We need a closed-loop stepper motor for our machine builders. They drive small gantries and feeders straight off the shaft and want position feedback without a gearbox or a full servo. Plan on 20,000 a year. It's an 8 N m class motor: 7.85 N m holding, 6 N m up to about 100 rpm, and able to run to 1800 rpm. It needs 200 full steps a turn and a 1000-line encoder with differential A and B signals at 5 V. The drive sits in the cabinet and normally runs on 48 V, at 5.8 A a phase.

It bolts to existing plates: NEMA 34 hole pattern, 86 mm square flange, four M6 screws on a 69.6 mm square, 60 mm register 2 mm deep. The screws have to be reachable from the motor's side. Existing pulleys need a 14 mm shaft standing 40 mm out of the flange, a 5 x 25 mm key and an M5 thread in the end. Belts pull sideways with 220 N at 20 mm from the flange, and there can be 60 N along the shaft either way. Keep it within 155 mm behind the flange and under 5 kg. Nothing may stick out past the 86 mm square except on one side, where the cables leave, and there no more than 65 mm from the shaft's centre.

It lives in workshop air at up to 40 °C, often standing still at full current for hours, and should reach IP40. We want two leads of at least 250 mm, one with a male 15-pin three-row D-sub for the encoder and one with a four-pole Mini-Universal Mate-N-Lok for power. People will pick the motor up by its leads, so one lead has to carry its weight. When a lead gets damaged, service must be able to change it without disturbing the rotor.

## Design

**What the numbers ask for**

Two hundred steps come from 50 rotor teeth and two phases (50 x 4). At 1800 rpm the phases alternate at 1800 / 60 x 50 = 1500 Hz, so the magnetic circuit needs thin sheets.

The belt pull acts 30.5 mm ahead of the front bearing's middle, and the bearings stand 100.5 mm apart. The front one carries 220 x (1 + 30.5 / 100.5) = 287 N and the rear one 67 N. Full current at standstill is the thermal case, and the air gap is the accuracy case.

**Getting 7.85 N m out of an 86 mm frame**

The rotor is 48 mm across. Four toothed cores, each 17 mm long, give 4 x 17 x π x 48 = 10,250 mm² of surface. Holding torque needs 7.85 / 0.024 = 327 N there, or 32 kPa, which is reasonable for a hybrid stepper with a gap of 0.1 mm.

One magnet between two 34 mm cores would be simpler. A 44 x 20.4 mm ring has 1194 mm² of face, and at 1.2 T it could put only 0.28 T on average into such a core's surface. Two magnets, each between two 17 mm cores, double that. A 3 mm aluminium spacer parts the two pairs, because the cores that face each other there have opposite polarity.

The stator has eight poles of six teeth, in 164 sheets of 0.5 mm M400-50A. Each pole carries 24 turns of 1.0 mm copper. Four coils in series take about 19.8 m of wire: 0.0175 x 19.8 / 0.785 = 0.44 ohm. Both phases lose about 2 x 5.8² x 0.44 = 30 W cold.

**Holding a gap of 0.1 mm**

Both bells centre on the stator's honed 48.20 bore with 48.18 spigots, each turned in the same chucking as its bearing seat. Centring on the stack's outside would add the error between a stamped, painted outline and the bore.

The cores could be glued on a plain shaft. Punched bores scatter by about ±0.04, so a fit that is free at the smallest has 0.08 of play at the largest. Grinding afterwards could true that up, but the cores' hold would hang on glue and tab. I press them on a 20.02 seat with a fine straight knurl instead. At nominal size the pressure is 200,000 x 0.02 / 40 x (1 - (20 / 45.4)²) = 80 MPa. With friction of 0.1 a core then holds about 85 N m, against the 2 N m that it carries. On a plain seat the largest bore, 20.04, would be loose, so there the grip hangs on the knurl's crests. Their diameter isn't in the model yet and has to be set for both ends of the scatter. The whole rotor is then ground to 48.00 on the shaft's own centres.

**Half a tooth of offset from one sheet**

The two cores beside a magnet must be half a tooth apart. Two different sheets would mean a second die. I put the locating tab a quarter tooth off the tooth pattern, so a core that is turned over gives the 3.6 degrees by itself. All 136 rotor sheets are alike.

**A shaft that doesn't short the magnets**

The shaft touches every core. In carbon steel, its 314 mm² at 1.8 T would carry 0.57 mWb past a magnet that gives about 1.4. Stainless 303 is practically non-magnetic, machines well and needs no coating at its open end. Under the belt pull the highest bending stress is in the 15 mm section just ahead of the front journal: 220 x 24 / 331 = 16 MPa. Even tripled for the notch that is 48, against a fatigue strength of about 240.

**Which bearing fixes the rotor**

The encoder sits on the rear bell, and its disc has 0.65 mm to each jaw of the read head. If the front bearing fixed the rotor, a 1% error in sheet thickness would shift the disc by 0.82 mm. So the rear 6202 fixes it, between shoulders and circlips. The front 6203 slides, and a wave spring pushes it rearward with 74 N, more than the 60 N of thrust. Both bearings are shielded and of clearance C3, since the press fit and a warm stainless shaft widen the inner rings.

**Body and mounting screws**

Behind the 10 mm flange the section is a cross with flats 57 mm wide. Its hollow corners have a radius of 6.3 mm about the mounting holes, so M6 socket heads fit behind the flange and a long key reaches them from the rear. A square body would cover the holes. Four M4 x 110 tie screws sit in the lobes and clamp bell, stack and bell. At 2 kN each and friction of 0.1 at about 40 mm they hold 32 N m against 7.85.

**Reading the shaft**

A magnetic encoder would lie some 30 mm behind a magnetised rotor. I use a 1000-line glass disc and a slotted optical module. The module embraces the disc, so it can't go on from behind. Its board has a U-shaped slot and slides in sideways until two pegs stop in forks on a moulded base. A line driver on the board makes the differential signals.

**Leads that unplug**

Soldered leads would be cheaper in parts but would have to be unsoldered inside the motor. A ring-shaped junction board joins the sixteen coil ends and carries a latching socket, which stands through a window in the rear bell. The encoder board has its own socket. Both leads leave forward through a box on top, where three pairs of ribs squeeze each jacket from 6.2 to 5.2 mm.

**Processes at 20,000 a year**

- Bells and cover are die-cast in A380, with draft and cored holes, and machined only at faces, fits, drilled holes and the box's seat.
- Sheets come from progressive dies: 3.3 million a year for the stator and 2.7 million for the rotor. Half-sheared pegs lock them together.
- Insulators, wire guide, saddle and box are moulded in PA6-GF30. The encoder base is PBT-GF30, which hardly swells in damp air.
- The shaft is turned, knurled, milled and ground. The disc hub is turned in brass.
- Bearings, magnets, circlips, screws, connectors, disc and optical module are bought.

**Order of assembly and service**

The stator is wound over its insulators, and the guide and board are staked and soldered on. The rotor is pressed, bonded and ground, then gets its bearings and the rear bell. It enters the stator unmagnetised, so it isn't pulled against the bore, and the closed motor is magnetised. Encoder base, disc, read head, leads, cover and box follow. To change a lead, service takes off only box and cover.

**Check against the brief**

- Holding torque 7.85 N m, 6 N m to 100 rpm, running to 1800 rpm, on 48 V and 5.8 A a phase: to be tested.
- 200 steps, 1000 lines, differential signals: met.
- Flange, register, key and thread: met, with a pilot 1.6 mm high for the 2 mm register.
- Shaft 14 mm thick over 40 mm: missed. A square step 3.5 mm ahead of the flange stops the pulley, so 36.5 mm of the shaft is usable. The buyer has to say whether any existing pulley needs more; if so, the step must move behind the flange face.
- Mounting screws reachable from the motor's side: met, along the hollow corners.
- Side load 220 N: met for shaft and bearings. With about 9.5 kN of dynamic rating against 287 N, grease sets the front bearing's life.
- Air gap under load: to be tested. I estimate that tolerances and bending take 0.07 of the 0.10 mm at worst.
- Thrust 60 N: met inward, where the rear bearing carries 60 + 74 = 134 N against a static rating of about 3.7 kN. Outward it is met at nominal size with 14 N in hand. The spring gives about 57 N/mm, so a stack 0.25 mm too long, only 0.3%, uses that up. The circlips still hold the rotor then, but it can shift by their 0.2 mm of play. A thicker shim under the spring corrects it, but measuring each stack and choosing its shim must still be added to the assembly order.
- Length 155 mm: met, 140. Cable side 65 mm: met, 56.4. Other three sides inside the 86 mm square: met.
- Mass 5 kg: just over 4 kg by estimate, to be weighed.
- 40 °C at full current: missed. I expect the case to reach up to 90 °C, which is still to be tested. The optical module is rated to 100, but 2 mm connectors like the encoder's are commonly rated to only 85, so that pair is a weak spot and has to give way to one rated to 105. Which pair that is, its holes in the board and the room for its plug and wires under the cover have to be worked out. The phase pair is rated to 105, but it carries 5.8 A right behind the hotter coil ends. Its temperature there has to be calculated, and a pair with a higher rating fitted if it comes out above 105. Metal at 90 °C burns a hand, so the warning label, still blank in the model, has to show the hot-surface sign and tell machine builders to keep hands away from the motor.
- IP40: to be tested. There is no shaft seal. A 17 mm hole in the front bell would leave a gap of 1.0 mm round the shaft, right at the probe's size, with only the bearing's shield behind it. So the hole is 16 mm, which leaves (16 - 15) / 2 = 0.5 mm.
- Leads 250 mm with the two plugs: met, over 270.
- Lifting by one lead: to be tested, about 120 N by estimate against 40.
- Lead change without disturbing the rotor: met.

The model below doesn't have the encoder connectors rated to 105 °C or the knurl's crest diameter yet, and that holds up its release.

design.py (build123d, millimetres) builds the pieces and their assembly, and ends with product, the parts list, where each made piece names the folder of its shop programs. Its other words: bodies: what moves as one, the first standing still; joins: how the copies of a body hold; joints: a tree, each at 0 in the pose drawn; flexible: thin and springy; cables: drawn only; order: each copy with the way it comes from, and how far; show: about six seconds of the product at work; in_place: wound, tied or threaded where it sits; yearly: how many are made in a year; spec: the ratings, loads, sizes and flows of such a product; drives: what moves each axis. Part 1 of 2:

FILE: design.py
"""Closed-loop hybrid stepper motor: 86 mm frame, 8 N m, 200 steps, 1000-line optical encoder.

Round pieces have the motor's axis as z, pointing to the rear, and y up.
Stations (names that end in _AT) count rearward from the flange face.
"""
import math

from build123d import *


# Frame
FRAME = 86
HALF = FRAME / 2
FLANGE_T, FLANGE_R, FLANGE_FILLET = 10, 5, 1
MOUNT_PITCH, MOUNT_D, MOUNT_CSK = 69.6, 6.5, 7.2  # NEMA 34 hole pattern
PILOT_D, PILOT_H = 60, 1.6
SHAFT_HOLE_D = 16
LOBE_R = 4.5
TIE_OUT, TIE_ASIDE = HALF - LOBE_R, 24
FLAT = 2 * (TIE_ASIDE + LOBE_R)
RELIEF_R = (MOUNT_PITCH - FLAT) / 2
TIE_HOLE_D, TIE_POCKET_W, TIE_POCKET_H, TIE_L = 4.5, 9.2, 4.5, 110
BELL_L, STACK_L, COVER_L = 20, 82, 18
STACK_AT = BELL_L
REAR_BELL_AT = STACK_AT + STACK_L
COVER_AT = REAR_BELL_AT + BELL_L
DRAFT, CORE_DRAFT, MOULD_DRAFT = 1.1, 2.5, 1
LEAD_IN = 0.5

# Inside of the bells
CHAMBER, CHAMBER_R, CHAMBER_L = 38.7, 3, 15.5  # octagon, centre to flat
HUB_D, SPIGOT_D, SPIGOT_H, SPIGOT_RELIEF = 49.2, 48.18, 1.5, 0.5
CORED_D, CORED_L = 4.6, 14
FRONT_BEARING, REAR_BEARING = (17, 24.4, 40, 12), (15, 21.4, 35, 11)  # 6203, 6202: bore, inner ring, outside, width
FRONT_BEARING_AT, REAR_BEARING_AT, BALL_SHARE = 4.5, 105.5, 0.3
FRONT_SEAT_D, REAR_SEAT_D = FRONT_BEARING[2] + 0.02, REAR_BEARING[2] + 0.02
# The front bearing slides. The wave spring is 3.3 high when free and gives 74 N, more than the rated thrust of 60 N.
WAVE_D, WAVE_BORE, WAVE_T, WAVE_GAP, WAVE_SQUEEZE, WAVES = 39.1, 33, 0.5, 2, 0.1, 3
SHIM_D, SHIM_BORE, SHIM_T = 39.8, 28, 0.3
WAVE_AT = FRONT_BEARING_AT - WAVE_GAP
FRONT_FLOOR_AT = WAVE_AT - SHIM_T
# The rear bearing fixes the rotor next to the encoder: each of its rings lies between a shoulder and a circlip.
# Circlips: groove diameter, groove width, thickness, width at the back, height of the lugs, hole in the lugs, gap
BORE_CLIP, SHAFT_CLIP = (37, 1.6, 1.5, 3.4, 5.4, 2.5, 8), (14.3, 1.1, 1, 2.2, 3.6, 1.7, 2.5)  # DIN 472 for 35, DIN 471 for 15
REAR_FLOOR_AT = REAR_BEARING_AT + REAR_BEARING[3]
REAR_SEAT_L = REAR_FLOOR_AT - REAR_BELL_AT
RECESS_D, RECESS_H, STUB_HOLE_D = 82, 1.5, 26  # the hole passes the press sleeve and the shaft's circlip
WINDOW_W, WINDOW_IN, WINDOW_OUT, WINDOW_R = 19, 27.8, 37.6, 2  # in the back wall, round the phase socket
TIE_THREAD_L, TIE_CORED_D = 12, 5
M3_THREAD_L, M3_DRILL_L = 7.5, 9.5
TAP_DRILL = {3: 2.5, 4: 3.3, 5: 4.2}
PITCH = {3: 0.5, 4: 0.7, 5: 0.8}

# Stator
SHEET_T = 0.5
STATOR_SHEETS = round(STACK_L / SHEET_T)
POLES, POLE_TEETH, ROTOR_TEETH = 8, 6, 50
POLE_PITCH, TOOTH_PITCH = 360 / POLES, 360 / ROTOR_TEETH
ROTOR_D, AIR_GAP = 48, 0.1
BORE_D = ROTOR_D + 2 * AIR_GAP
GAP_W, GAP_H = 1.75, 1.3  # between two teeth
POLE_W, YOKE = 9, 37
SLOT_FLOOR, SLOT_BACK, SLOT_R, MOUTH_W = 27.2, 38.5, 0.8, 2.5
PEG_D, PEG_H = 3, 0.25  # half-sheared interlocks

# Insulators, coils and junction board
LINER_T, LINER_PLAY, LINER_L, LINER_DRAFT, LINER_MOUTH = 0.7, 0.1, 40.8, 0.5, 3.4
END_PLATE_T, SADDLE_H = 1, 1.5
RIM, RIM_H = 37.6, 7.5
GUARD_IN, GUARD_OUT, GUARD_H = 26.2, 27.5, 6.5
POST_D, POST_TIP_D, POST_R, POST_H = 2.1, 1.9, 39.15, 13.7
STAKE_D, STAKE_H = 3.4, 0.85
COPPER_D, WIRE_D = 1, 1.05  # bare, and over the enamel
WIRE_PITCH, LAYER_TURNS = 1.13, (6, 5, 5, 5, 3)  # 24 turns a pole, 0.44 ohm a phase
COIL_OUT, COIL_SIDE, COIL_BEND = 35.3, 6.2, 1.5  # middle of the first wire
BOARD_T = 1.6
GUIDE_T, FUNNEL_D, FUNNEL_H, THROAT_D, TAIL_SLOT = 2, 3.2, 1.4, 1.1, (12.4, 3.4)
JUNCTION, JUNCTION_HOLE_D, JUNCTION_NOTCH = 37.5, 1.35, 2.2
GUIDE_AT = REAR_BELL_AT + RIM_H
JUNCTION_AT = GUIDE_AT + GUIDE_T
COIL_ENDS = [(COIL_OUT, -COIL_SIDE), (COIL_OUT - (LAYER_TURNS[-1] + 0.5) * WIRE_PITCH, COIL_SIDE + (len(LAYER_TURNS) - 1) * WIRE_PITCH)]

# Phase socket and plug, Micro-Fit 3.0 in one row: x is radial from the row of pins, z rises from the junction board
PHASE_ANGLE, PHASE_R, PHASE_PITCH, PHASE_PIN, PHASE_HOLE_D, PHASE_TAIL = 180, 31.5, 3, 0.64, 1.05, 3.2
PHASE_SOCKET_W, PHASE_SOCKET_IN, PHASE_SOCKET_OUT, PHASE_SOCKET_H = 15.65, 2.45, 1.9, 9.9
PHASE_PLUG_W, PHASE_MATED_H, TOWER_W, TOWER_L = 12.85, 17.6, 2.5, 6.3
CATCH_H, CATCH_OUT, LATCH_T, LATCH_W = 7, 0.7, 0.9, 3.6
PHASE_ROW = [(0, PHASE_PITCH * (k - 1.5)) for k in range(4)]  # pins 1 to 4: A+, A-, B-, B+
PHASE_PEGS = [(-1.96, side * 2.5 * PHASE_PITCH) for side in (-1, 1)]  # polarising pegs, as on Molex 43650-0415
PHASE_PEG_D, PHASE_PEG_HOLE_D, PHASE_PEG_ROOM_D = 1.2, 1.3, 1.8  # peg, hole in the board, hole in the wire guide
PHASE_AT = JUNCTION_AT + BOARD_T

# Rotor
CORE_SHEETS, CORES = 34, 4
CORE_L = CORE_SHEETS * SHEET_T
MAGNET_D, MAGNET_BORE, MAGNET_T = 44, 20.4, 3  # the bore clears the shaft's knurl
ROTOR_L = CORES * CORE_L + (CORES - 1) * MAGNET_T
ROTOR_AT = STACK_AT + (STACK_L - ROTOR_L) / 2
ROTOR_END_AT = ROTOR_AT + ROTOR_L
CORE_BORE, CORE_PRESS, CORE_PILOT_PLAY = 20, 0.02, 0.06
CORE_SEAT_D, CORE_PILOT_D, SEAT_RAMP = CORE_BORE + CORE_PRESS, CORE_BORE - CORE_PILOT_PLAY, 0.3  # the pilot starts each core and its tab
KNURL_PITCH, KNURL_DEPTH = 1, 0.12  # straight knurl on the seat, whose crests take up the punched bore's scatter; drawn plain
TAB_W, TAB_H, TAB_SLOT_W, TAB_SLOT_H = 2.95, 1, 3, 1.2
ROTOR_PEGS, ROTOR_PEG_R, SPACER_HOLE_D = 5, 16, 3.5

# Shaft
SHAFT_D, SHAFT_OUT, STEP_D, STEP_AT = 14, 40, 15, -3.5  # the square step stops a hub 1.9 short of the pilot
KEY_W, KEY_L, KEYWAY_H = 5, 25, 3  # DIN 6885 key for a 14 mm shaft
KEYWAY_W = KEY_W - 0.03  # P9, tight
KEY_ANGLE = -5
END_THREAD, END_THREAD_L, END_DRILL_L, END_CSK = 5, 20, 23, 6
COLLAR_D, JOURNAL_PRESS, UNDERCUT_W, UNDERCUT_H = 22, 0.01, 1.3, 0.25
COLLAR_AT = FRONT_BEARING_AT + FRONT_BEARING[3]
NECK_D, NECK_AT, STUB_D, SHAFT_END_AT = 8, 119.2, 5.98, 136.5
STUB_FLAT_H, STUB_FLAT_L, CENTRE_HOLE_D = 0.5, 4.5, 2

# Encoder
BASE_AT = COVER_AT - RECESS_H
BASE_D, BASE_T, BASE_SPIGOT_H, BASE_SPIGOT_T, BASE_BORE, BASE_COLLAR_D, BASE_PLAY = 54, 2, 1.5, 1.5, 9, 12, 0.1
BASE_SCREW_R, BASE_SCREW_ANGLE = 21.5, 60
BOSS_D, BOSS_H, BOSS_HOLE_D, BOSS_ROOT_R = 5, 5.5, 1.8, 0.6
BOARD_SCREWS = [(-14, 17), (-14, -17)]
BOARD_D, BOARD_SLOT, BOARD_HOLE_D, PIN_END = 56, 12.4, 2.6, 0.8
BOARD_AT = BASE_AT + BOSS_H
PARTS_AT = BOARD_AT + BOARD_T
DISC_D, DISC_T, DISC_BORE, TRACK_R = 25.4, 0.5, 8, 11
MODULE_NOSE, MODULE_THROAT, MODULE_BACK, MODULE_W, MODULE_H = 7.3, 14, 23, 12, 8.8
MODULE_JAW, MODULE_SLOT, MODULE_PIN_R, MODULE_PITCH, MODULE_HOLE_D = 2.6, 1.8, 21, 2.54, 0.9
# The module's two pegs run home in the base's forks, level with its optics; two screws through its ears hold it there.
MODULE_PEG_D, MODULE_PEG_L, MODULE_PEG_HOLE_D, MODULE_PEGS = 2, 4.6, 2.1, [(TRACK_R, 4), (TRACK_R, -4)]
EAR_X, EAR_Y, EAR_W, EAR_T = 18, 9.5, 5.4, 3
MODULE_SCREWS = [(EAR_X, EAR_Y), (EAR_X, -EAR_Y)]
FORK_W, FORK_L, FORK_H, FORK_SLOT = 5, 3, 3, 2.06
DISC_AT = PARTS_AT + MODULE_JAW + (MODULE_SLOT - DISC_T) / 2
DISC_HUB_D, DISC_HUB_L, DISC_HUB_BORE, DISC_HUB_NOSE, SET_SCREW_L = 13, 5, 6, 1, 4
STUB_AT = DISC_AT + DISC_T - DISC_HUB_NOSE  # the shoulder that stops the hub with the disc in the middle of the slot
SOCKET_POLES, SOCKET_PITCH, SOCKET_PIN_R, SOCKET_HOLE_D = 6, 2, 20, 0.75  # JST PH, side entry
SOCKET_W, SOCKET_L, SOCKET_H, SOCKET_BACK = 13.9, 7.6, 4.8, 1.35
SOCKET_MOUTH = SOCKET_PIN_R - SOCKET_BACK + SOCKET_L
PLUG_W, PLUG_L, PLUG_H, PLUG_OUT, PLUG_GRIP = 12.6, 6.9, 3.4, 2, (13.8, 4.5)

# Encoder cover
COVER_WALL, COVER_EDGE_R = 2.5, 0.6
LIP_D, LIP_H, COVER_BORE = RECESS_D - 0.3, 1.2, 78
COVER_WELL_D, COVER_WELL_H, M3_CLEAR = 6.2, 4, 3.4
NOTCH_W, NOTCH_L = 17, 9

# Cable box: x across, y rearward from its front, z up
BOX_W, BOX_L, BOX_H, BOX_SIDE_H, BOX_TOP_W = 35, 30, 14, 6, 24
BOX_WALL, BOX_R, BOX_EDGE_R = 2, 1.5, 1.5
BOX_AT = REAR_BELL_AT + 0.2
BOX_SCREW_X, BOX_SCREW_Y, BOX_WELL_D = 13.3, (6.5, 25), 6
SEAT, SEAT_W = HALF - 0.65, BOX_W + 1  # milled flat under the box
LEAD_D, LEAD_X, LEAD_H = 6.2, 5.6, 4.4
CHANNEL_W, WELL_WALL, ROOM_R = 18, 1.3, 0.8
GROMMET_W, GROMMET_FLANGE, GROMMET_FLANGE_T = 8.4, 0.8, 1.6
GROMMET_BORE = LEAD_D - 0.3  # the lead squeezes the wall by 12%

# Lead clamp: the front box screws close three ribs of the box on three of the saddle, and squeeze each jacket from 6.2 to 5.2
CLAMP_GAP, CLAMP_R, CLAMP_T, CLAMP_PITCH, CLAMP_RIBS = 5.2, 3.2, 1.4, 2.9, 3
CLAMP_Y = [BOX_WALL + GROMMET_FLANGE_T + CLAMP_T / 2 + CLAMP_PITCH * k for k in range(CLAMP_RIBS)]
CLAMP_L = CLAMP_Y[-1] - CLAMP_Y[0] + CLAMP_T
UPPER_JAW_H, LOWER_JAW_H = 4.9, 2.8  # where the ribs end above the seat
LEAD_SADDLE_W, LEAD_SADDLE_T, DIVIDER_T = CHANNEL_W - 0.4, 1.1, 1.6
SADDLE_PEG_D, SADDLE_PEG_L = TAP_DRILL[3] - 0.15, 2.5
SADDLE_PEGS = [(x, CLAMP_Y[1]) for x in (-LEAD_X, LEAD_X)]

# Labels: width, length, station of the middle
LABEL_T = 0.1
RATING_LABEL, WARNING_LABEL, LABEL_R = (40, 17, 50), (25, 16, 29), 1

LEAD_Z = HALF + SEAT + LEAD_H
ENCODER_COIL = [(-10, 87, 92.5), (-32, 72, 99), (-52, 63.5, 90), (-66, 53, 77.5), (-71, 33, 67), (-64, 9.5, 68.5),
                (-51.5, 0.5, 81), (-41.5, 7.5, 96.5), (-42, 26, 105.5), (-57, 50.5, 101), (-70.5, 59, 88), (-82, 61, 72)]
POWER_COIL = [(1.5, 87, 93), (-18.5, 72, 100.5), (-39, 61, 94), (-55.5, 54, 87.5), (-75, 40, 77), (-79, 16.5, 69),
              (-70, -1.5, 75.5), (-55.5, -4, 90), (-47.5, 10.5, 103), (-52, 33, 103.5), (-68, 48.5, 92)]
TWIST_TIE_PLACE = Plane((-60, 55, 91), x_dir=(0.6, 0, -0.8), z_dir=(0.8, 0, 0.6))
TWIST_TIE_D, TWIST_TIE_R, TWIST_TAIL = 1.2, 4, 7
# The four strands in the twist tie's plane, and the angles at which it lies on each
BUNDLE = [((5.6, 6.3), (15, 65, 115)), ((-5.6, 1), (115, 180)), ((-5.6, -10.4), (180, 240, 305)), ((5.6, -2.6), (305, 345))]
DSUB_PLACE = Plane((-107, 58, 20.5), x_dir=(0.85, 0.26, -0.45), z_dir=(0.44, 0.12, 0.89))
POWER_PLUG_PLACE = Plane((-116.5, 56.5, 62), x_dir=(-0.55, 0.3, 0.87), z_dir=(0.83, -0.07, 0.55))
DSUB_L, DSUB_SCREW_PITCH, POWER_PLUG_L, POWER_PITCH = 38, 25, 23.6, 4.14
DSUB_T, DSUB_FLANGE, DSUB_FLANGE_T = 14, (30.8, 12.5, 1), 0.5
GRIP_W, GRIP_GROOVE, GRIP_H, GRIP_PITCH, GRIPS, GRIP_MIDDLE = 8, 0.8, 0.4, 1.8, 6, 15.5  # grooves in both faces of the hood

QUARTER_ROUND = 4 * (math.sqrt(2) - 1) / 3  # handle of a Bezier curve that follows a quarter circle
MIN_Z = (Align.CENTER, Align.CENTER, Align.MIN)


def polar(r, angle):
    return r * math.cos(math.radians(angle)), r * math.sin(math.radians(angle))


def turned(point, angle):
    return tuple(Vector(point).rotate(Axis.Z, angle))[:2]


def slope(angle):
    return math.tan(math.radians(angle))


TIES = [turned((-TIE_ASIDE, TIE_OUT), 90 * k) for k in range(4)]
SPARE_LOBES = [(-x, y) for x, y in TIES]
BASE_SCREWS = [polar(BASE_SCREW_R, BASE_SCREW_ANGLE + 120 * k) for k in range(3)]
ROTOR_PEG_PLACES = [polar(ROTOR_PEG_R, 360 / ROTOR_PEGS * (k + 0.5)) for k in range(ROTOR_PEGS)]
POLE_ANGLES = [PHASE_ANGLE + POLE_PITCH * k for k in range(POLES)]
SLOT_ANGLES = [a + POLE_PITCH / 2 for a in POLE_ANGLES]
STATOR_GAP_ANGLES = [a + TOOTH_PITCH * (k + 1 - POLE_TEETH / 2) for a in POLE_ANGLES for k in range(POLE_TEETH - 1)]
# The teeth lie a quarter pitch off the tab, so a core that is turned over is offset by half a pitch.
ROTOR_GAP_ANGLES = [TOOTH_PITCH * (k + 0.25) for k in range(ROTOR_TEETH)]
PHASE_PINS = [turned((PHASE_R, y), PHASE_ANGLE) for _, y in PHASE_ROW]
PHASE_PEG_PLACES = [turned((PHASE_R + x, y), PHASE_ANGLE) for x, y in PHASE_PEGS]
POSTS = [polar(POST_R, a) for a in SLOT_ANGLES]
WIRE_ENDS = [turned(p, a) for a in POLE_ANGLES for p in COIL_ENDS]
MODULE_PINS = [(MODULE_PIN_R, MODULE_PITCH * (k - 1.5)) for k in range(4)]
SOCKET_PINS = [(SOCKET_PITCH * ((SOCKET_POLES - 1) / 2 - k), SOCKET_PIN_R) for k in range(SOCKET_POLES)]  # pins 1 to 6: ground, B+, B-, A-, A+, 5 V


def spun(angles):
    return Locations(*[Rot(0, 0, a) for a in angles])


def body_corners():
    """The cross-shaped section behind the flange, as corners with their radii."""
    quarter = [((HALF, FLAT / 2), LOBE_R), ((FLAT / 2, FLAT / 2), RELIEF_R), ((FLAT / 2, HALF), LOBE_R)]
    return [(*turned(p, 90 * k), r) for k in range(4) for p, r in quarter]


def body_section():
    with BuildSketch() as section:
        Rectangle(FRAME, FLAT)
        Rectangle(FLAT, FRAME)
        fillet(section.vertices().sort_by_distance((0, 0))[:4], RELIEF_R)
        fillet([v for v in section.vertices() if abs(abs(v.X) + abs(v.Y) - HALF - FLAT / 2) < 0.01], LOBE_R)
    return section.sketch


def octagon(to_flat, radius=0):
    with BuildSketch() as shape:
        RegularPolygon(to_flat, POLES, major_radius=False, rotation=POLE_PITCH / 2)
        if radius:
            fillet(shape.vertices(), radius)
    return shape.sketch


def slot_corners(inset=0):
    """Half of a winding slot that lies along x, from the pole shoe to the yoke."""
    sin, cos = polar(1, POLE_PITCH / 2)[::-1]
    floor, side, yoke, back = SLOT_FLOOR + inset, POLE_W / 2 + inset, YOKE - inset, SLOT_BACK - inset
    return [(floor, (floor * sin - side) / cos), (yoke * cos + side * sin, yoke * sin - side * cos), (back, (yoke - back * cos) / sin)]


def slot_section(inset, radius):
    half = slot_corners(inset)
    with BuildSketch() as slot:
        Polygon(*[(x, -y) for x, y in half], *half[::-1], align=None)
        fillet(slot.vertices().sort_by(Axis.X)[:4], radius)
    return slot.sketch


def lathe_profile(points):
    """A face to revolve about z, from (radius, z) points."""
    with BuildSketch(Plane.XZ) as profile:
        Polygon(*points, align=None)
    return profile.sketch


def tapped_hole(d, thread_l, drill_l):
    """A blind hole that runs down from z = 0: the thread, the rest of the drilling and the drill's point."""
    r = TAP_DRILL[d] / 2
    with BuildPart() as hole:
        revolve(lathe_profile([(0, 0), (0, -drill_l - r * slope(20)), (r, -drill_l), (r, -thread_l), (d / 2, -thread_l), (d / 2, 0)]), Axis.Z)
    return hole.part


def chamber():
    """The room for the coil ends round a bell's hub; it runs from the joint face at z = 0 to +z."""
    with BuildPart() as room:
        extrude(octagon(CHAMBER, CHAMBER_R), CHAMBER_L, taper=CORE_DRAFT)
        revolve(lathe_profile([(0, 0), (HUB_D / 2, 0), (HUB_D / 2 + CHAMBER_L * slope(CORE_DRAFT), CHAMBER_L), (0, CHAMBER_L)]), Axis.Z, mode=Mode.SUBTRACT)
        fillet(room.edges().group_by(Axis.Z)[-1], 1)
    return room.part


def add_spigot(joint):
    """Turns the hub's end to the spigot that centres a bell in the stator bore; joint is the joint face, with z into the bell."""
    r = SPIGOT_D / 2
    add(joint * revolve(lathe_profile([(0, 0), (0, -SPIGOT_H), (r - 0.3, -SPIGOT_H), (r, 0.3 - SPIGOT_H), (r, 0)]), Axis.Z, mode=Mode.PRIVATE))
    add(joint * revolve(lathe_profile([(r, 0), (r + 2, 0), (r + 2, SPIGOT_RELIEF), (r, SPIGOT_RELIEF)]), Axis.Z, mode=Mode.PRIVATE), mode=Mode.SUBTRACT)


def tie_pocket():
    """The open pocket for a tie screw's head, at the top of the flange."""
    with BuildPart() as pocket:
        with BuildSketch(), Locations((-TIE_ASIDE, TIE_OUT + TIE_POCKET_W / 2)):
            SlotCenterToCenter(TIE_POCKET_W, TIE_POCKET_W, rotation=90)
        extrude(amount=TIE_POCKET_H, taper=CORE_DRAFT)
    return pocket.part


def cored_hole(d, length):
    """A cast blind hole from z = 0 to +z."""
    return Solid.make_cone(d / 2, d / 2 - length * slope(CORE_DRAFT), length)


def drafted(section, height, stock=0):
    """A drafted prism from z = 0 up to the height, with machining stock on both ends."""
    start = offset(section, stock * slope(DRAFT), mode=Mode.PRIVATE) if stock else section
    return extrude(Pos(0, 0, -stock) * start, height + 2 * stock, taper=DRAFT, mode=Mode.PRIVATE)


def front_bell_outside(stock=0):
    """The square flange, and the cross-shaped body that is blended into its back."""
    with BuildSketch() as flange:
        RectangleRounded(FRAME, FRAME, FLANGE_R)
    with BuildPart() as outside:
        add(drafted(body_section(), BELL_L, stock))
        with Locations((0, 0, FLANGE_T)):
            Box(2 * FRAME, 2 * FRAME, FLANGE_T + stock, align=(Align.CENTER, Align.CENTER, Align.MAX))
        fillet(outside.faces().filter_by(Axis.Z).sort_by(Axis.Z)[1].inner_wires()[0].edges(), FLANGE_FILLET)
        add(drafted(flange.sketch, BELL_L, stock), mode=Mode.INTERSECT)
    return outside.part


def make_front_bell():
    joint = Plane.XY.offset(BELL_L).rotated((0, 180, 0)).location
    seat, mouth = FRONT_SEAT_D / 2, BELL_L + SPIGOT_H
    with BuildPart() as bell:
        add(front_bell_outside())
        with BuildSketch():
            Circle(PILOT_D / 2)
        extrude(amount=-PILOT_H)
        chamfer(bell.edges().group_by(Axis.Z)[0], 0.3)
        add(joint * chamber(), mode=Mode.SUBTRACT)
        add_spigot(joint)
        revolve(lathe_profile([(0, -PILOT_H), (SHAFT_HOLE_D / 2, -PILOT_H), (SHAFT_HOLE_D / 2, FRONT_FLOOR_AT), (seat, FRONT_FLOOR_AT),
                               (seat, mouth - LEAD_IN), (seat + LEAD_IN, mouth), (0, mouth)]), Axis.Z, mode=Mode.SUBTRACT)
        with spun(range(0, 360, 90)):
            add(tie_pocket(), mode=Mode.SUBTRACT)
        with Locations(*TIES):
            Hole(TIE_HOLE_D / 2)
        with Locations(Plane.YX), GridLocations(MOUNT_PITCH, MOUNT_PITCH, 2, 2):
            CounterSinkHole(MOUNT_D / 2, MOUNT_CSK / 2, counter_sink_angle=90)
        with Locations(*[(x, y, BELL_L) for x, y in SPARE_LOBES]):  # they take the pegs of the first sheet
            add(cored_hole(CORED_D, CORED_L), rotation=(180, 0, 0), mode=Mode.SUBTRACT)
    return bell.part


def box_seat(length, holes_at):
    """Mills the flat under the cable box and taps two holes through it."""
    with Locations((0, SEAT, 0)):
        Box(SEAT_W, 2, 2 * length, align=(Align.CENTER, Align.MIN, Align.CENTER), mode=Mode.SUBTRACT)
    with Locations(*[Plane((x, SEAT, holes_at), z_dir=(0, -1, 0)) for x in (-BOX_SCREW_X, BOX_SCREW_X)]):
        Cylinder(1.5, 8, align=MIN_Z, mode=Mode.SUBTRACT)


def phase_window():
    """The cored opening through which the phase socket stands, from the chamber's floor rearward."""
    with BuildPart() as window:
        with BuildSketch(Plane.XY.offset(CHAMBER_L - 1.5)), spun([PHASE_ANGLE]), Locations(((WINDOW_IN + WINDOW_OUT) / 2, 0)):
            RectangleRounded(WINDOW_OUT - WINDOW_IN, WINDOW_W, WINDOW_R)
        extrude(amount=BELL_L - CHAMBER_L + 1.5, taper=CORE_DRAFT)
    return window.part


def make_rear_bell():
    seat, hole, floor = REAR_SEAT_D / 2, STUB_HOLE_D / 2, BELL_L - RECESS_H
    with BuildPart() as bell:
        add(drafted(body_section(), BELL_L))
        add(chamber(), mode=Mode.SUBTRACT)
        add_spigot(Location())
        revolve(lathe_profile([(0, -SPIGOT_H), (seat + LEAD_IN, -SPIGOT_H), (seat, LEAD_IN - SPIGOT_H), (seat, REAR_SEAT_L), (hole, REAR_SEAT_L),
                               (hole, floor), (RECESS_D / 2, floor), (RECESS_D / 2, BELL_L - 0.3), (RECESS_D / 2 + 0.3, BELL_L), (0, BELL_L)]),
                Axis.Z, mode=Mode.SUBTRACT)
        with Locations((0, 0, REAR_BEARING_AT - REAR_BELL_AT)):
            Cylinder(BORE_CLIP[0] / 2, BORE_CLIP[1], align=(Align.CENTER, Align.CENTER, Align.MAX), mode=Mode.SUBTRACT)
        add(phase_window(), mode=Mode.SUBTRACT)
        with Locations(*[(x, y, BELL_L) for x, y in TIES]):
            Hole(4 / 2)
            add(cored_hole(TIE_CORED_D, BELL_L - TIE_THREAD_L), rotation=(180, 0, 0), mode=Mode.SUBTRACT)
        with Locations(*SPARE_LOBES):
            Hole(3 / 2)
            add(cored_hole(CORED_D, CORED_L), mode=Mode.SUBTRACT)
        with Locations(*[(x, y, floor) for x, y in BASE_SCREWS]):
            add(tapped_hole(3, M3_THREAD_L, M3_DRILL_L), mode=Mode.SUBTRACT)
        box_seat(BELL_L + 1, BOX_AT + BOX_SCREW_Y[0] - REAR_BELL_AT)
        with Locations(*[Plane((x, SEAT, BOX_AT + y - REAR_BELL_AT), z_dir=(0, -1, 0)) for x, y in SADDLE_PEGS]):
            Cylinder(TAP_DRILL[3] / 2, 8, align=MIN_Z, mode=Mode.SUBTRACT)
    return bell.part


def cover_well():
    """A screw's well and hole, cast from the rear face at z = 0."""
    well, hole = COVER_WELL_D / 2, M3_CLEAR / 2
    with BuildPart() as pin:
        revolve(lathe_profile([(0, 0), (0, -COVER_L), (hole, -COVER_L), (hole + (COVER_L - COVER_WELL_H) * slope(1.5), -COVER_WELL_H),
                               (well - COVER_WELL_H * slope(CORE_DRAFT), -COVER_WELL_H), (well, 0)]), Axis.Z)
    return pin.part


def cover_room():
    """The encoder's chamber, with the notch for its wires."""
    with BuildPart() as room:
        with Locations((0, 0, -LIP_H)):
            add(cored_hole(COVER_BORE, LIP_H + COVER_L - COVER_WALL))
        fillet(room.edges().group_by(Axis.Z)[-1], 1.5)
        with BuildSketch(Plane.XY.offset(-LIP_H)), Locations((0, HALF)):
            Rectangle(NOTCH_W, 20)
        extrude(amount=LIP_H + NOTCH_L, taper=CORE_DRAFT)
    return room.part


def cover_outside():
    with BuildPart() as cover:
        add(drafted(body_section(), COVER_L))
        fillet(cover.edges().group_by(Axis.Z)[-1], COVER_EDGE_R)
        with Locations(*[(x, y, COVER_L) for x, y in SPARE_LOBES]):
            add(cover_well(), mode=Mode.SUBTRACT)
    return cover.part


def cover_casting():
    with BuildPart() as cover:
        add(cover_outside())
        with BuildSketch():
            Circle(LIP_D / 2)
        extrude(amount=-LIP_H, taper=5)
        add(cover_room(), mode=Mode.SUBTRACT)
        with Locations(*TIES):
            add(cored_hole(CORED_D, CORED_L), mode=Mode.SUBTRACT)
    return cover.part


def make_encoder_cover():
    with BuildPart() as cover:
        add(cover_casting())
        box_seat(COVER_L + 1, BOX_AT + BOX_SCREW_Y[1] - COVER_AT)
    return cover.part


def add_pegs(places):
    """Half-shears: a peg on the front of the sheet, a pit in its back."""
    with Locations(*[(x, y, -PEG_H) for x, y in places]):
        Cylinder(PEG_D / 2, PEG_H, align=MIN_Z)
    with Locations(*[(x, y, SHEET_T - PEG_H) for x, y in places]):
        Cylinder(PEG_D / 2, PEG_H, align=MIN_Z, mode=Mode.SUBTRACT)


def make_stator_lamination():
    outline, slot = body_section(), slot_section(0, SLOT_R)
    with BuildPart() as sheet:
        with BuildSketch():
            add(outline)
            Circle(BORE_D / 2, mode=Mode.SUBTRACT)
            with spun(SLOT_ANGLES):
                add(slot, mode=Mode.SUBTRACT)
                with Locations((SLOT_FLOOR, 0)):
                    Rectangle(10, MOUTH_W, mode=Mode.SUBTRACT)
            with spun(STATOR_GAP_ANGLES), Locations((BORE_D / 2, 0)):
                SlotOverall(2 * GAP_H, GAP_W, mode=Mode.SUBTRACT)
            with Locations(*TIES):
                Circle(TIE_HOLE_D / 2, mode=Mode.SUBTRACT)
        extrude(amount=SHEET_T)
        add_pegs(SPARE_LOBES)
    return sheet.part


def make_rotor_lamination():
    with BuildPart() as sheet:
        with BuildSketch():
            Circle(ROTOR_D / 2)
            Circle(CORE_BORE / 2, mode=Mode.SUBTRACT)
            with Locations((CORE_BORE / 2, 0)):
                Rectangle(2 * TAB_H, TAB_W)
            with spun(ROTOR_GAP_ANGLES), Locations((ROTOR_D / 2, 0)):
                SlotOverall(2 * GAP_H, GAP_W, mode=Mode.SUBTRACT)
        extrude(amount=SHEET_T)
        add_pegs(ROTOR_PEG_PLACES)
    return sheet.part


def ring(outside, bore, width):
    with BuildPart() as part:
        Cylinder(outside / 2, width, align=MIN_Z)
        Hole(bore / 2)
    return part.part


def make_magnet():
    return ring(MAGNET_D, MAGNET_BORE, MAGNET_T)


def make_stack_spacer():
    with BuildPart() as spacer:
        add(ring(MAGNET_D, MAGNET_BORE, MAGNET_T))
        with Locations(*ROTOR_PEG_PLACES):
            Hole(SPACER_HOLE_D / 2)
    return spacer.part


def liner_outside():
    """One slot liner as a solid plug, from the stack's end at z = 0 into the slot."""
    with BuildPart() as liner:
        extrude(slot_section(LINER_PLAY, SLOT_R + 0.4), LINER_L, dir=(0, 0, -1), taper=LINER_DRAFT)
    return liner.part


def make_slot_insulator():
    lean = slope(LINER_DRAFT)
    inset = LINER_PLAY + LINER_T
    with BuildPart() as winding_room:
        with BuildSketch(Plane.XY.offset(RIM_H)):
            add(slot_section(inset - RIM_H * lean, SLOT_R - 0.1))
        extrude(amount=-(RIM_H + LINER_L), taper=LINER_DRAFT)
        with BuildSketch(Plane.XY.offset(RIM_H)), Locations((SLOT_FLOOR, 0)):
            Rectangle(5, LINER_MOUTH)
        extrude(amount=-(RIM_H + LINER_L), taper=LINER_DRAFT)
    with BuildPart() as trough:
        with BuildSketch(Plane.XY.offset(RIM_H)):
            add(octagon(YOKE - inset + 0.2))
            RegularPolygon(SLOT_BACK - inset + 0.2, POLES, major_radius=False, mode=Mode.INTERSECT)
        extrude(amount=END_PLATE_T - RIM_H, taper=LINER_DRAFT)
        with Locations((0, 0, END_PLATE_T)):
            Cone(GUARD_OUT, GUARD_OUT - (GUARD_H - END_PLATE_T) * slope(MOULD_DRAFT), GUARD_H - END_PLATE_T, align=MIN_Z, mode=Mode.SUBTRACT)
        with spun(POLE_ANGLES), Locations((COIL_OUT - LAYER_TURNS[0] * WIRE_PITCH / 2, 0, END_PLATE_T)):  # saddles under the end turns
            Box(LAYER_TURNS[0] * WIRE_PITCH + 0.4, POLE_W, SADDLE_H - END_PLATE_T, align=MIN_Z, mode=Mode.SUBTRACT)
    with BuildPart() as insulator:
        extrude(octagon(RIM), RIM_H, taper=LINER_DRAFT)
        Cone(GUARD_IN, GUARD_IN + RIM_H * slope(MOULD_DRAFT), RIM_H, align=MIN_Z, mode=Mode.SUBTRACT)
        add(trough.part, mode=Mode.SUBTRACT)
        with spun(SLOT_ANGLES):
            add(liner_outside())
            add(winding_room.part, mode=Mode.SUBTRACT)
            with Locations((POST_R, 0, RIM_H)):
                Cone(POST_D / 2, POST_TIP_D / 2, POST_H - RIM_H, align=MIN_Z)
    return insulator.part


def make_staked_insulator():
    """The same moulding at the rear, with its posts hot-staked over the wire guide and the junction board."""
    with BuildPart() as insulator:
        add(make_slot_insulator())
        with Locations(*[(x, y, PHASE_AT - REAR_BELL_AT) for x, y in POSTS]):
            Cylinder(POST_D, POST_H, align=MIN_Z, mode=Mode.SUBTRACT)
            Cylinder(STAKE_D / 2, STAKE_H, align=MIN_Z)
    return insulator.part


def coil_corners():
    """The wire's ends and corners: place round the pole, radius and advance along the pole. z = 0 is the middle of the stack."""
    tip = STACK_L / 2 + RIM_H + GUIDE_T + BOARD_T + PIN_END
    corners = [(Vector(0, COIL_ENDS[0][1], tip), 0, 0)]
    for layer, turns in enumerate(LAYER_TURNS):
        rise, advance = layer * WIRE_PITCH, WIRE_PITCH / 4 * (1 if layer % 2 else -1)
        y, z, r = COIL_SIDE + rise, STACK_L / 2 + SADDLE_H + WIRE_D / 2 + rise, COIL_BEND + rise
        for turn in range(turns):
            climb = WIRE_PITCH * (turn == turns - 1)
            corners += [(Vector(0, *place), r, advance) for place in ((-y, -z), (y, -z), (y, z))]
            corners += [(Vector(0, -y - climb, z), r + climb, advance)]
    return corners[:-2] + [(Vector(0, COIL_ENDS[1][1], tip), 0, 0)]


def make_coil():
    corners = coil_corners()
    along = Vector(COIL_OUT, 0, 0)
    start = last = along + corners[0][0]
    with BuildPart() as coil:
        with BuildLine() as wire:
            for (before, _, _), (corner, r, advance), (after, _, _) in zip(corners, corners[1:], corners[2:]):
                come, go = (corner - before).normalized() * r, (after - corner).normalized() * r
                enter = along + corner - come
                Line(last, enter)
                along += Vector(advance, 0, 0)
                last = along + corner + go
                Bezier(enter, enter + come * QUARTER_ROUND, last - go * QUARTER_ROUND, last)
            Line(last, along + corners[-1][0])
        with BuildSketch(Plane(start)):
            Circle(WIRE_D / 2)
        sweep(path=wire.wire())
    return coil.part


def notched_ring(to_flat):
    """An octagonal ring with a notch for each of the insulator's posts."""
    outline = octagon(to_flat)
    with BuildSketch() as shape:
        add(outline)
        Circle(GUARD_IN, mode=Mode.SUBTRACT)
        with spun(SLOT_ANGLES), Locations((POST_R + 2, 0)):
            SlotCenterToCenter(4, JUNCTION_NOTCH, mode=Mode.SUBTRACT)
    return shape.sketch


def make_wire_guide():
    """Its sixteen funnels gather the coil ends and hold them under the board's holes; slots and holes clear the phase socket's pins and pegs."""
    outline = notched_ring(RIM)
    with BuildPart() as guide:
        with BuildSketch():
            add(outline)
            with spun(POLE_ANGLES), Locations((PHASE_R, 0)):
                SlotOverall(*TAIL_SLOT, rotation=90, mode=Mode.SUBTRACT)
                with Locations(*PHASE_PEGS):
                    Circle(PHASE_PEG_ROOM_D / 2, mode=Mode.SUBTRACT)
            with Locations(*WIRE_ENDS):
                Circle(THROAT_D / 2, mode=Mode.SUBTRACT)
        extrude(amount=GUIDE_T)
        with Locations(*WIRE_ENDS):
            Cone(FUNNEL_D / 2, THROAT_D / 2, FUNNEL_H, align=MIN_Z, mode=Mode.SUBTRACT)
    return guide.part


def make_junction_board():
    outline = notched_ring(JUNCTION)
    with BuildPart() as board:
        with BuildSketch():
            add(outline)
            for places, d in ((WIRE_ENDS, JUNCTION_HOLE_D), (PHASE_PINS, PHASE_HOLE_D), (PHASE_PEG_PLACES, PHASE_PEG_HOLE_D)):
                with Locations(*places):
                    Circle(d / 2, mode=Mode.SUBTRACT)
        extrude(amount=BOARD_T)
    return board.part


def towers(play=0):
    """The phase plug's four contact towers; two corners of each are cut off, so that it fits one way only."""
    with BuildSketch() as tower:
        Rectangle(TOWER_W + play, TOWER_W + play)
        chamfer(tower.vertices().group_by(Axis.X)[0], 0.6)
    with BuildPart() as row:
        with BuildSketch(Plane.XY.offset(PHASE_SOCKET_H)), Locations(*PHASE_ROW):
            add(tower.sketch)
        extrude(amount=-TOWER_L)
    return row.part


def make_phase_socket():
    with BuildPart() as socket:
        with Locations((-PHASE_SOCKET_IN, 0)):
            Box(PHASE_SOCKET_IN + PHASE_SOCKET_OUT, PHASE_SOCKET_W, PHASE_SOCKET_H, align=(Align.MIN, Align.CENTER, Align.MIN))
        add(towers(0.04), mode=Mode.SUBTRACT)
        with BuildSketch(Plane.XZ), Locations((PHASE_SOCKET_OUT, CATCH_H)):
            Polygon((0, 0), (CATCH_OUT, 0), (CATCH_OUT, 0.6), (0, 2.2), align=None)
        extrude(amount=LATCH_W / 4, both=True)
        with BuildSketch():
            with Locations(*PHASE_ROW):
                Rectangle(PHASE_PIN, PHASE_PIN)
            with Locations(*PHASE_PEGS):
                Circle(PHASE_PEG_D / 2)
        extrude(amount=-PHASE_TAIL)
    return socket.part


def make_phase_plug():
    inner = CATCH_OUT + 0.1
    outer, root, tail = inner + LATCH_T, PHASE_MATED_H - CATCH_H - 4, PHASE_MATED_H - CATCH_H
    with BuildPart() as plug:
        add(towers())
        with Locations((0, 0, PHASE_SOCKET_H)):
            Box(2 * PHASE_SOCKET_OUT, PHASE_PLUG_W, PHASE_MATED_H - PHASE_SOCKET_H, align=MIN_Z)
        with BuildSketch(Plane.XZ), Locations((PHASE_SOCKET_OUT, CATCH_H)):  # latch
            Polygon((0, root + 1), (0, root), (inner, root), (inner, 0), (0.1, 0), (0.1, -0.5), (inner, -1.5), (outer, -1.5), (outer, root + 1),
                    (outer + 1, tail), (inner + 1, tail), (inner, root + 1), align=None)
        extrude(amount=LATCH_W / 2, both=True)
    return plug.part


def make_shaft():
    out, step, collar, neck, stub = SHAFT_D / 2, STEP_D / 2, COLLAR_D / 2, NECK_D / 2, STUB_D / 2
    front, rear, seat, pilot = (FRONT_BEARING[0] + JOURNAL_PRESS) / 2, (REAR_BEARING[0] + JOURNAL_PRESS) / 2, CORE_SEAT_D / 2, CORE_PILOT_D / 2
    c, journal_at = LEAD_IN, FRONT_BEARING_AT - LEAD_IN
    with BuildPart() as shaft:
        revolve(lathe_profile([
            (0, -SHAFT_OUT), (out - c, -SHAFT_OUT), (out, c - SHAFT_OUT), (out, STEP_AT), (step, STEP_AT), (step, journal_at),
            (front - c, journal_at), (front, FRONT_BEARING_AT), (front, COLLAR_AT - UNDERCUT_W), (front - UNDERCUT_H, COLLAR_AT - UNDERCUT_W),
            (front - UNDERCUT_H, COLLAR_AT), (collar, COLLAR_AT), (collar, ROTOR_AT), (seat, ROTOR_AT), (seat, ROTOR_END_AT), (pilot, ROTOR_END_AT + SEAT_RAMP),
            (pilot, REAR_BEARING_AT - c), (pilot - c, REAR_BEARING_AT), (rear - UNDERCUT_H, REAR_BEARING_AT), (rear - UNDERCUT_H, REAR_BEARING_AT + UNDERCUT_W),
            (rear, REAR_BEARING_AT + UNDERCUT_W), (rear, NECK_AT - c), (rear - c, NECK_AT), (neck, NECK_AT), (neck, STUB_AT), (stub, STUB_AT),
            (stub, SHAFT_END_AT - c), (stub - c, SHAFT_END_AT), (CENTRE_HOLE_D / 2, SHAFT_END_AT), (0, SHAFT_END_AT - CENTRE_HOLE_D / 2 * slope(60))]), Axis.Z)
        with Locations((0, 0, REAR_FLOOR_AT)):
            add(ring(COLLAR_D, *SHAFT_CLIP[:2]), mode=Mode.SUBTRACT)
        with Locations(Plane.YX.offset(SHAFT_OUT)):
            add(tapped_hole(END_THREAD, END_THREAD_L, END_DRILL_L), mode=Mode.SUBTRACT)
            CounterSinkHole(END_THREAD / 2, END_CSK / 2, depth=1, counter_sink_angle=90)
        with BuildSketch(Plane.YZ.offset(out - KEYWAY_H)), Locations((0, -SHAFT_OUT)):
            SlotOverall(2 * KEY_L, KEYWAY_W, rotation=90)
        with BuildSketch(Plane.YZ.offset(CORE_BORE / 2 - TAB_SLOT_H)), Locations((0, (ROTOR_AT + REAR_BEARING_AT) / 2)):
            SlotCenterToCenter(REAR_BEARING_AT - ROTOR_AT, TAB_SLOT_W, rotation=90)
        with BuildSketch(Plane.YZ.offset(stub - STUB_FLAT_H)), Locations((0, SHAFT_END_AT)):
            Rectangle(2 * STUB_D, 2 * STUB_FLAT_L)
        extrude(amount=10, mode=Mode.SUBTRACT)
    return shaft.part


def make_key():
    with BuildPart() as key:
        with BuildSketch(Plane.YZ):
            SlotOverall(2 * KEY_L, KEY_W, rotation=90)
        extrude(amount=KEY_W)
        split(bisect_by=Plane.XY)
        chamfer(key.edges().group_by(Axis.X)[-1], 0.25)
    return key.part


def make_inner_ring(bearing):
    bore, shoulder, outside, width = bearing
    with BuildPart() as inner:
        add(ring(shoulder, bore, width))
        with Locations((0, 0, width / 2)):
            Torus((bore + outside) / 4, BALL_SHARE * (outside - bore) / 2 + 0.02, mode=Mode.SUBTRACT)
    return inner.part


def make_outer_ring(bearing):
    """With its shields, and the row of balls as one ring"""
    bore, shoulder, outside, width = bearing
    with BuildPart() as outer:
        add(ring(outside, shoulder + 0.5, width))
        chamfer(outer.edges().filter_by(GeomType.CIRCLE).group_by(SortBy.RADIUS)[-1], 0.3)
        with Locations((0, 0, width / 2)):
            Cylinder((bore + outside - shoulder) / 2, width - 2, mode=Mode.SUBTRACT)
            Torus((bore + outside) / 4, BALL_SHARE * (outside - bore) / 2)
    return outer.part


def make_circlip(clip, way):
    """As it sits in its groove: way is 1 on a shaft and -1 in a bore. It tapers from its back toward the two lugs."""
    groove, _, thickness, back, lug, hole, gap = clip
    r, lug_w = groove / 2, 2 * hole
    with BuildSketch() as lugs:
        Circle(max(r, r + way * lug))
        Circle(min(r, r + way * lug), mode=Mode.SUBTRACT)
        Rectangle(groove, gap + 2 * lug_w, align=(Align.MIN, Align.CENTER), mode=Mode.INTERSECT)
    free_edge = (-way * back / 4, r + way * 3 * back / 4)
    (outer_x, outer_r), (inner_x, inner_r) = [free_edge, (0, r)][::way]
    with BuildPart() as circlip:
        with BuildSketch():
            with Locations((outer_x, 0)):
                Circle(outer_r)
            with Locations((inner_x, 0)):
                Circle(inner_r, mode=Mode.SUBTRACT)
            add(lugs.sketch)
            Rectangle(groove, gap, align=(Align.MIN, Align.CENTER), mode=Mode.SUBTRACT)
            eye_r, eye_y = r + way * lug / 2, (gap + lug_w) / 2
            with Locations((math.sqrt(eye_r ** 2 - eye_y ** 2), 0)), GridLocations(0, 2 * eye_y, 1, 2):
                Circle(hole / 2, mode=Mode.SUBTRACT)
        extrude(amount=thickness)
    return circlip.part


def make_wave_spring():
    swing = (WAVE_GAP - WAVE_T) / 2 + WAVE_SQUEEZE
    rims = [Edge.make_spline([(*polar(d / 2, a), (WAVE_GAP - WAVE_T) / 2 + swing * math.cos(math.radians(WAVES * a))) for a in range(0, 360, 10)], periodic=True)
            for d in (WAVE_BORE, WAVE_D)]
    with BuildPart() as spring:
        extrude(Face.make_surface_from_curves(*rims), WAVE_T, dir=(0, 0, 1))
    return spring.part


def make_shim():
    return ring(SHIM_D, SHIM_BORE, SHIM_T)


def fork():
    """It takes one of the module's pegs from +x, through a flared mouth, and stops it at the origin."""
    half = FORK_SLOT / 2
    with BuildPart() as guide:
        with BuildSketch():
            Circle(FORK_W / 2)
            Rectangle(FORK_L, FORK_W, align=(Align.MIN, Align.CENTER))
            Circle(half, mode=Mode.SUBTRACT)
            Polygon((0, -half), (FORK_L - 1.2, -half), (FORK_L, -half - LEAD_IN), (FORK_L, half + LEAD_IN), (FORK_L - 1.2, half), (0, half), align=None, mode=Mode.SUBTRACT)
        extrude(amount=FORK_H)
    return guide.part

def make_encoder_base():
    lean, top = slope(MOULD_DRAFT), BOSS_H + BOARD_T
    spigot, collar, bore = (STUB_HOLE_D - BASE_PLAY) / 2, BASE_COLLAR_D / 2, BASE_BORE / 2
    with BuildPart() as base:
        revolve(lathe_profile([(bore, 0), (spigot - BASE_SPIGOT_T, 0), (spigot - BASE_SPIGOT_T + BASE_SPIGOT_H * lean, -BASE_SPIGOT_H),
                               (spigot - LEAD_IN, -BASE_SPIGOT_H), (spigot, LEAD_IN - BASE_SPIGOT_H), (spigot, 0), (BASE_D / 2, 0),
                               (BASE_D / 2 - BASE_T * lean, BASE_T), (collar + (BOSS_H - BASE_T) * lean, BASE_T), (collar - BOARD_T * lean, top),
                               (bore + top * lean, top)]), Axis.Z)
        with BuildSketch(Plane.XY.offset(BASE_T)), Locations(*BOARD_SCREWS, *MODULE_SCREWS):
            Circle(BOSS_D / 2)
        extrude(amount=BOSS_H - BASE_T, taper=MOULD_DRAFT)
        fillet([e for e in base.edges().filter_by_position(Axis.Z, BASE_T - 0.01, BASE_T + 0.01) if e.length < BASE_D], BOSS_ROOT_R)
        with Locations(*[(x, y, BASE_T) for x, y in MODULE_PEGS]):
            add(fork())
        with Locations(*BOARD_SCREWS, *MODULE_SCREWS):
            Cone(BOSS_HOLE_D / 2 - 0.05, BOSS_HOLE_D / 2, BOSS_H, align=MIN_Z, mode=Mode.SUBTRACT)
        with Locations(*BASE_SCREWS):
            Cone(M3_CLEAR / 2, M3_CLEAR / 2 + BASE_T * lean, BASE_T, align=MIN_Z, mode=Mode.SUBTRACT)
    return base.part


def make_encoder_board():
    with BuildPart() as board:
        with BuildSketch():
            Circle(BOARD_D / 2)
            with Locations((-BOARD_D / 2, 0)):
                SlotCenterToCenter(BOARD_D, BOARD_SLOT, mode=Mode.SUBTRACT)
            for places, d in ((BOARD_SCREWS + MODULE_SCREWS, BOARD_HOLE_D), (MODULE_PEGS, MODULE_PEG_HOLE_D), (MODULE_PINS, MODULE_HOLE_D), (SOCKET_PINS, SOCKET_HOLE_D)):
                with Locations(*places):
                    Circle(d / 2, mode=Mode.SUBTRACT)
        extrude(amount=BOARD_T)
    return board.part


def make_encoder_module():
    with BuildPart() as module:
        with Locations(((MODULE_NOSE + MODULE_BACK) / 2, 0)):
            Box(MODULE_BACK - MODULE_NOSE, MODULE_W, MODULE_H, align=MIN_Z)
        chamfer(module.edges().filter_by(Axis.Z).group_by(Axis.X)[0], 2)
        with Locations((0, 0, MODULE_JAW)):
            Box(2 * MODULE_THROAT, MODULE_W, MODULE_SLOT, align=MIN_Z, mode=Mode.SUBTRACT)
        with Locations((TRACK_R, 0, MODULE_H)):
            Hole(2, 0.5)
        with BuildSketch():
            with Locations((EAR_X, 0)):
                SlotCenterToCenter(2 * EAR_Y, EAR_W, rotation=90)
            with Locations(*MODULE_SCREWS):
                Circle(BOARD_HOLE_D / 2, mode=Mode.SUBTRACT)
        extrude(amount=EAR_T)
        with BuildSketch(), Locations(*MODULE_PEGS):
            Circle(MODULE_PEG_D / 2)
        extrude(amount=-MODULE_PEG_L)
        chamfer(module.edges().group_by(Axis.Z)[0], 0.3)
        with BuildSketch(), Locations(*MODULE_PINS):
            Circle(0.3)
        extrude(amount=-BOARD_T - PIN_END)
    return module.part


def make_code_disc():
    return ring(DISC_D, DISC_BORE, DISC_T)


def make_disc_hub():
    body, nose, bore = DISC_HUB_D / 2, DISC_BORE / 2 - 0.02, DISC_HUB_BORE / 2
    with BuildPart() as hub:
        revolve(lathe_profile([(bore + 0.3, -DISC_HUB_NOSE), (nose - 0.2, -DISC_HUB_NOSE), (nose, 0.2 - DISC_HUB_NOSE), (nose, 0), (body, 0),
                               (body, DISC_HUB_L - 0.3), (body - 0.3, DISC_HUB_L), (bore, DISC_HUB_L), (bore, 0.3 - DISC_HUB_NOSE)]), Axis.Z)
        with Locations(Plane((0, 0, DISC_HUB_L / 2), z_dir=(1, 0, 0))):
            Cylinder(1.5, DISC_HUB_D, align=MIN_Z, mode=Mode.SUBTRACT)
    return hub.part


def plug_body(play=0):
    """The encoder plug with its keying rib, where it sits on the board."""
    with BuildPart() as plug:
        with BuildSketch(Plane.XZ.offset(-SOCKET_MOUTH - PLUG_OUT)), Locations((0, SOCKET_H / 2)):
            Rectangle(PLUG_W + play, PLUG_H + play)
            with Locations((0, PLUG_H / 2)):
                Rectangle(4 + play, SOCKET_H - PLUG_H + play)
        extrude(amount=PLUG_L)
    return plug.part


def make_encoder_socket():
    with BuildPart() as socket:
        with Locations((0, SOCKET_PIN_R - SOCKET_BACK + SOCKET_L / 2)):
            Box(SOCKET_W, SOCKET_L, SOCKET_H, align=MIN_Z)
        add(plug_body(0.04), mode=Mode.SUBTRACT)
        with BuildSketch(), Locations(*SOCKET_PINS):
            Circle(0.3)
        extrude(amount=-BOARD_T - PIN_END)
    return socket.part


def make_encoder_plug():
    with BuildPart() as plug:
        add(plug_body())
        with BuildSketch(Plane.XZ.offset(-SOCKET_MOUTH - PLUG_OUT)), Locations((0, SOCKET_H / 2)):
            Rectangle(*PLUG_GRIP)
        extrude(amount=PLUG_OUT)
    return plug.part


def box_gable(inset):
    """The cable box's section, inset from its outside, as a bar along y."""
    rise = math.atan2(BOX_H - BOX_SIDE_H, (BOX_W - BOX_TOP_W) / 2)
    top = BOX_TOP_W / 2 - inset * math.tan(rise / 2)
    foot = top + (BOX_H - inset) / math.tan(rise)
    with BuildPart() as gable:
        with BuildSketch(Plane.XZ):
            Polygon((-foot, 0), (foot, 0), (top, BOX_H - inset), (-top, BOX_H - inset), align=None)
        extrude(amount=-BOX_L)
    return gable.part


def box_outside():
    with BuildPart() as hood:
        with BuildSketch(), Locations((0, BOX_L / 2)):
            RectangleRounded(BOX_W, BOX_L, BOX_R)
        extrude(amount=BOX_H + 1, taper=MOULD_DRAFT)
        add(box_gable(0), mode=Mode.INTERSECT)
        fillet(hood.edges().filter_by(Axis.Y).group_by(Axis.Z)[-1], BOX_EDGE_R)
    return hood.part


def arch(width, y, length):
    """An upside-down U round a lead, open below, from y rearward."""
    with BuildPart() as opening:
        with BuildSketch(Plane.XZ.offset(-y)):
            with Locations((0, LEAD_H)):
                Circle(width / 2)
            Trapezoid(width + 2 * LEAD_H * slope(2), LEAD_H, 88, align=(Align.CENTER, Align.MIN))
            split(bisect_by=Plane.ZX)
        extrude(amount=-length)
    return opening.part


def jaws(way, root, tip):
    """The clamp's ribs from the height of their root to that of their tip, hollowed for both leads: way is 1 above the leads and -1 below."""
    with BuildPart() as ribs:
        with BuildSketch(Plane.XY.offset(root)), Locations(*[(0, y) for y in CLAMP_Y]):
            Rectangle(CHANNEL_W + 1 if way > 0 else LEAD_SADDLE_W, CLAMP_T)
        extrude(amount=tip - root, taper=MOULD_DRAFT / 2)
        with BuildSketch(Plane.XZ), Locations((0, LEAD_H + way * (CLAMP_GAP / 2 - CLAMP_R))), GridLocations(2 * LEAD_X, 0, 2, 1):
            Circle(CLAMP_R)
        extrude(amount=-BOX_L, mode=Mode.SUBTRACT)
    return ribs.part


def box_room():
    """What the core forms: the channel, the bay between the wells, the grommets' seats and the clamp's ribs."""
    block = BOX_WELL_D / 2 + WELL_WALL
    with BuildPart() as room:
        with BuildSketch() as plan:
            with Locations((0, BOX_L / 2)):
                Rectangle(CHANNEL_W, BOX_L - 2 * BOX_WALL)
            with Locations((0, sum(BOX_SCREW_Y) / 2)):
                Rectangle(BOX_W - 2 * BOX_WALL, BOX_SCREW_Y[1] - BOX_SCREW_Y[0] - 2 * block)
            fillet(plan.vertices().sort_by(Axis.Y)[2:], ROOM_R)
            with Locations((0, BOX_WALL + GROMMET_FLANGE_T / 2)):
                Rectangle(2 * (LEAD_X + GROMMET_FLANGE) + GROMMET_W - 0.4, GROMMET_FLANGE_T)
        extrude(amount=BOX_H, taper=MOULD_DRAFT / 2)
        add(box_gable(BOX_WALL), mode=Mode.INTERSECT)
        add(jaws(1, BOX_H - BOX_WALL, UPPER_JAW_H), mode=Mode.SUBTRACT)
        with Locations((-LEAD_X, 0), (LEAD_X, 0)):
            add(arch(GROMMET_W, 0, BOX_WALL + 0.5))
    return room.part


def make_lead_saddle():
    with BuildPart() as saddle:
        with Locations((0, CLAMP_Y[1])):
            Box(LEAD_SADDLE_W, CLAMP_L, LEAD_SADDLE_T, align=MIN_Z)
        add(jaws(-1, LEAD_SADDLE_T, LOWER_JAW_H))
        with BuildSketch(Plane.XY.offset(LEAD_SADDLE_T)), Locations((0, CLAMP_Y[1])):
            Rectangle(DIVIDER_T, CLAMP_L)
        extrude(amount=UPPER_JAW_H - LEAD_SADDLE_T, taper=MOULD_DRAFT / 2)
        with BuildSketch(), Locations(*SADDLE_PEGS):
            Circle(SADDLE_PEG_D / 2)
        extrude(amount=-SADDLE_PEG_L)
        chamfer(saddle.edges().group_by(Axis.Z)[0], LEAD_IN)
    return saddle.part


def box_wells():
    with BuildPart() as wells:
        with Locations(*[(x, y) for x in (-BOX_SCREW_X, BOX_SCREW_X) for y in BOX_SCREW_Y]):
            Cone(M3_CLEAR / 2, M3_CLEAR / 2 + 0.04, BOX_WALL, align=MIN_Z)
            with Locations((0, 0, BOX_WALL)):
                Cone(BOX_WELL_D / 2 - 0.1, BOX_WELL_D / 2 + 0.05, BOX_H, align=MIN_Z)
    return wells.part


def make_cable_box():
    with BuildPart() as box:
        add(box_outside())
        add(box_room(), mode=Mode.SUBTRACT)
        add(box_wells(), mode=Mode.SUBTRACT)
    return box.part


def make_grommet():
    with BuildPart() as grommet:
        add(arch(GROMMET_W, 0.2, BOX_WALL - 0.2))
        add(arch(GROMMET_W + 2 * GROMMET_FLANGE, BOX_WALL, GROMMET_FLANGE_T))
        with Locations(Plane.XZ), Locations((0, LEAD_H)):
            Hole(GROMMET_BORE / 2)
    return grommet.part


def make_label(size):
    with BuildPart() as label:
        with BuildSketch():
            RectangleRounded(size[0], size[1], LABEL_R)
        extrude(amount=LABEL_T)
    return label.part


def make_screw(d, length):
    """ISO 7045 pan head with a cross recess; 2.2 is the tapping screw."""
    head, high = {2.2: (4.2, 1.8), 3: (5.6, 2.4), 4: (8, 3.1)}[d]
    with BuildPart() as screw:
        Cylinder(head / 2, high, align=MIN_Z)
        fillet(screw.edges().group_by(Axis.Z)[-1], 0.55 * high)
        with BuildSketch():
            Circle(d / 2)
        extrude(amount=-length)
        chamfer(screw.edges().group_by(Axis.Z)[0], 0.12 * d)
        for plane in (Plane.XZ, Plane.YZ):
            with BuildSketch(plane):
                Polygon((-0.55 * d, high), (-0.15 * d, 0.25 * high), (0.15 * d, 0.25 * high), (0.55 * d, high), align=None)
            extrude(amount=0.11 * d, both=True, mode=Mode.SUBTRACT)
    return screw.part


def make_set_screw():
    with BuildPart() as screw:
        Cylinder(1.5, SET_SCREW_L, align=(Align.CENTER, Align.CENTER, Align.MAX))
        chamfer(screw.edges().group_by(Axis.Z)[0], 0.36)
        with BuildSketch():
            RegularPolygon(0.75, 6, major_radius=False)
        extrude(amount=-1.2, mode=Mode.SUBTRACT)
    return screw.part
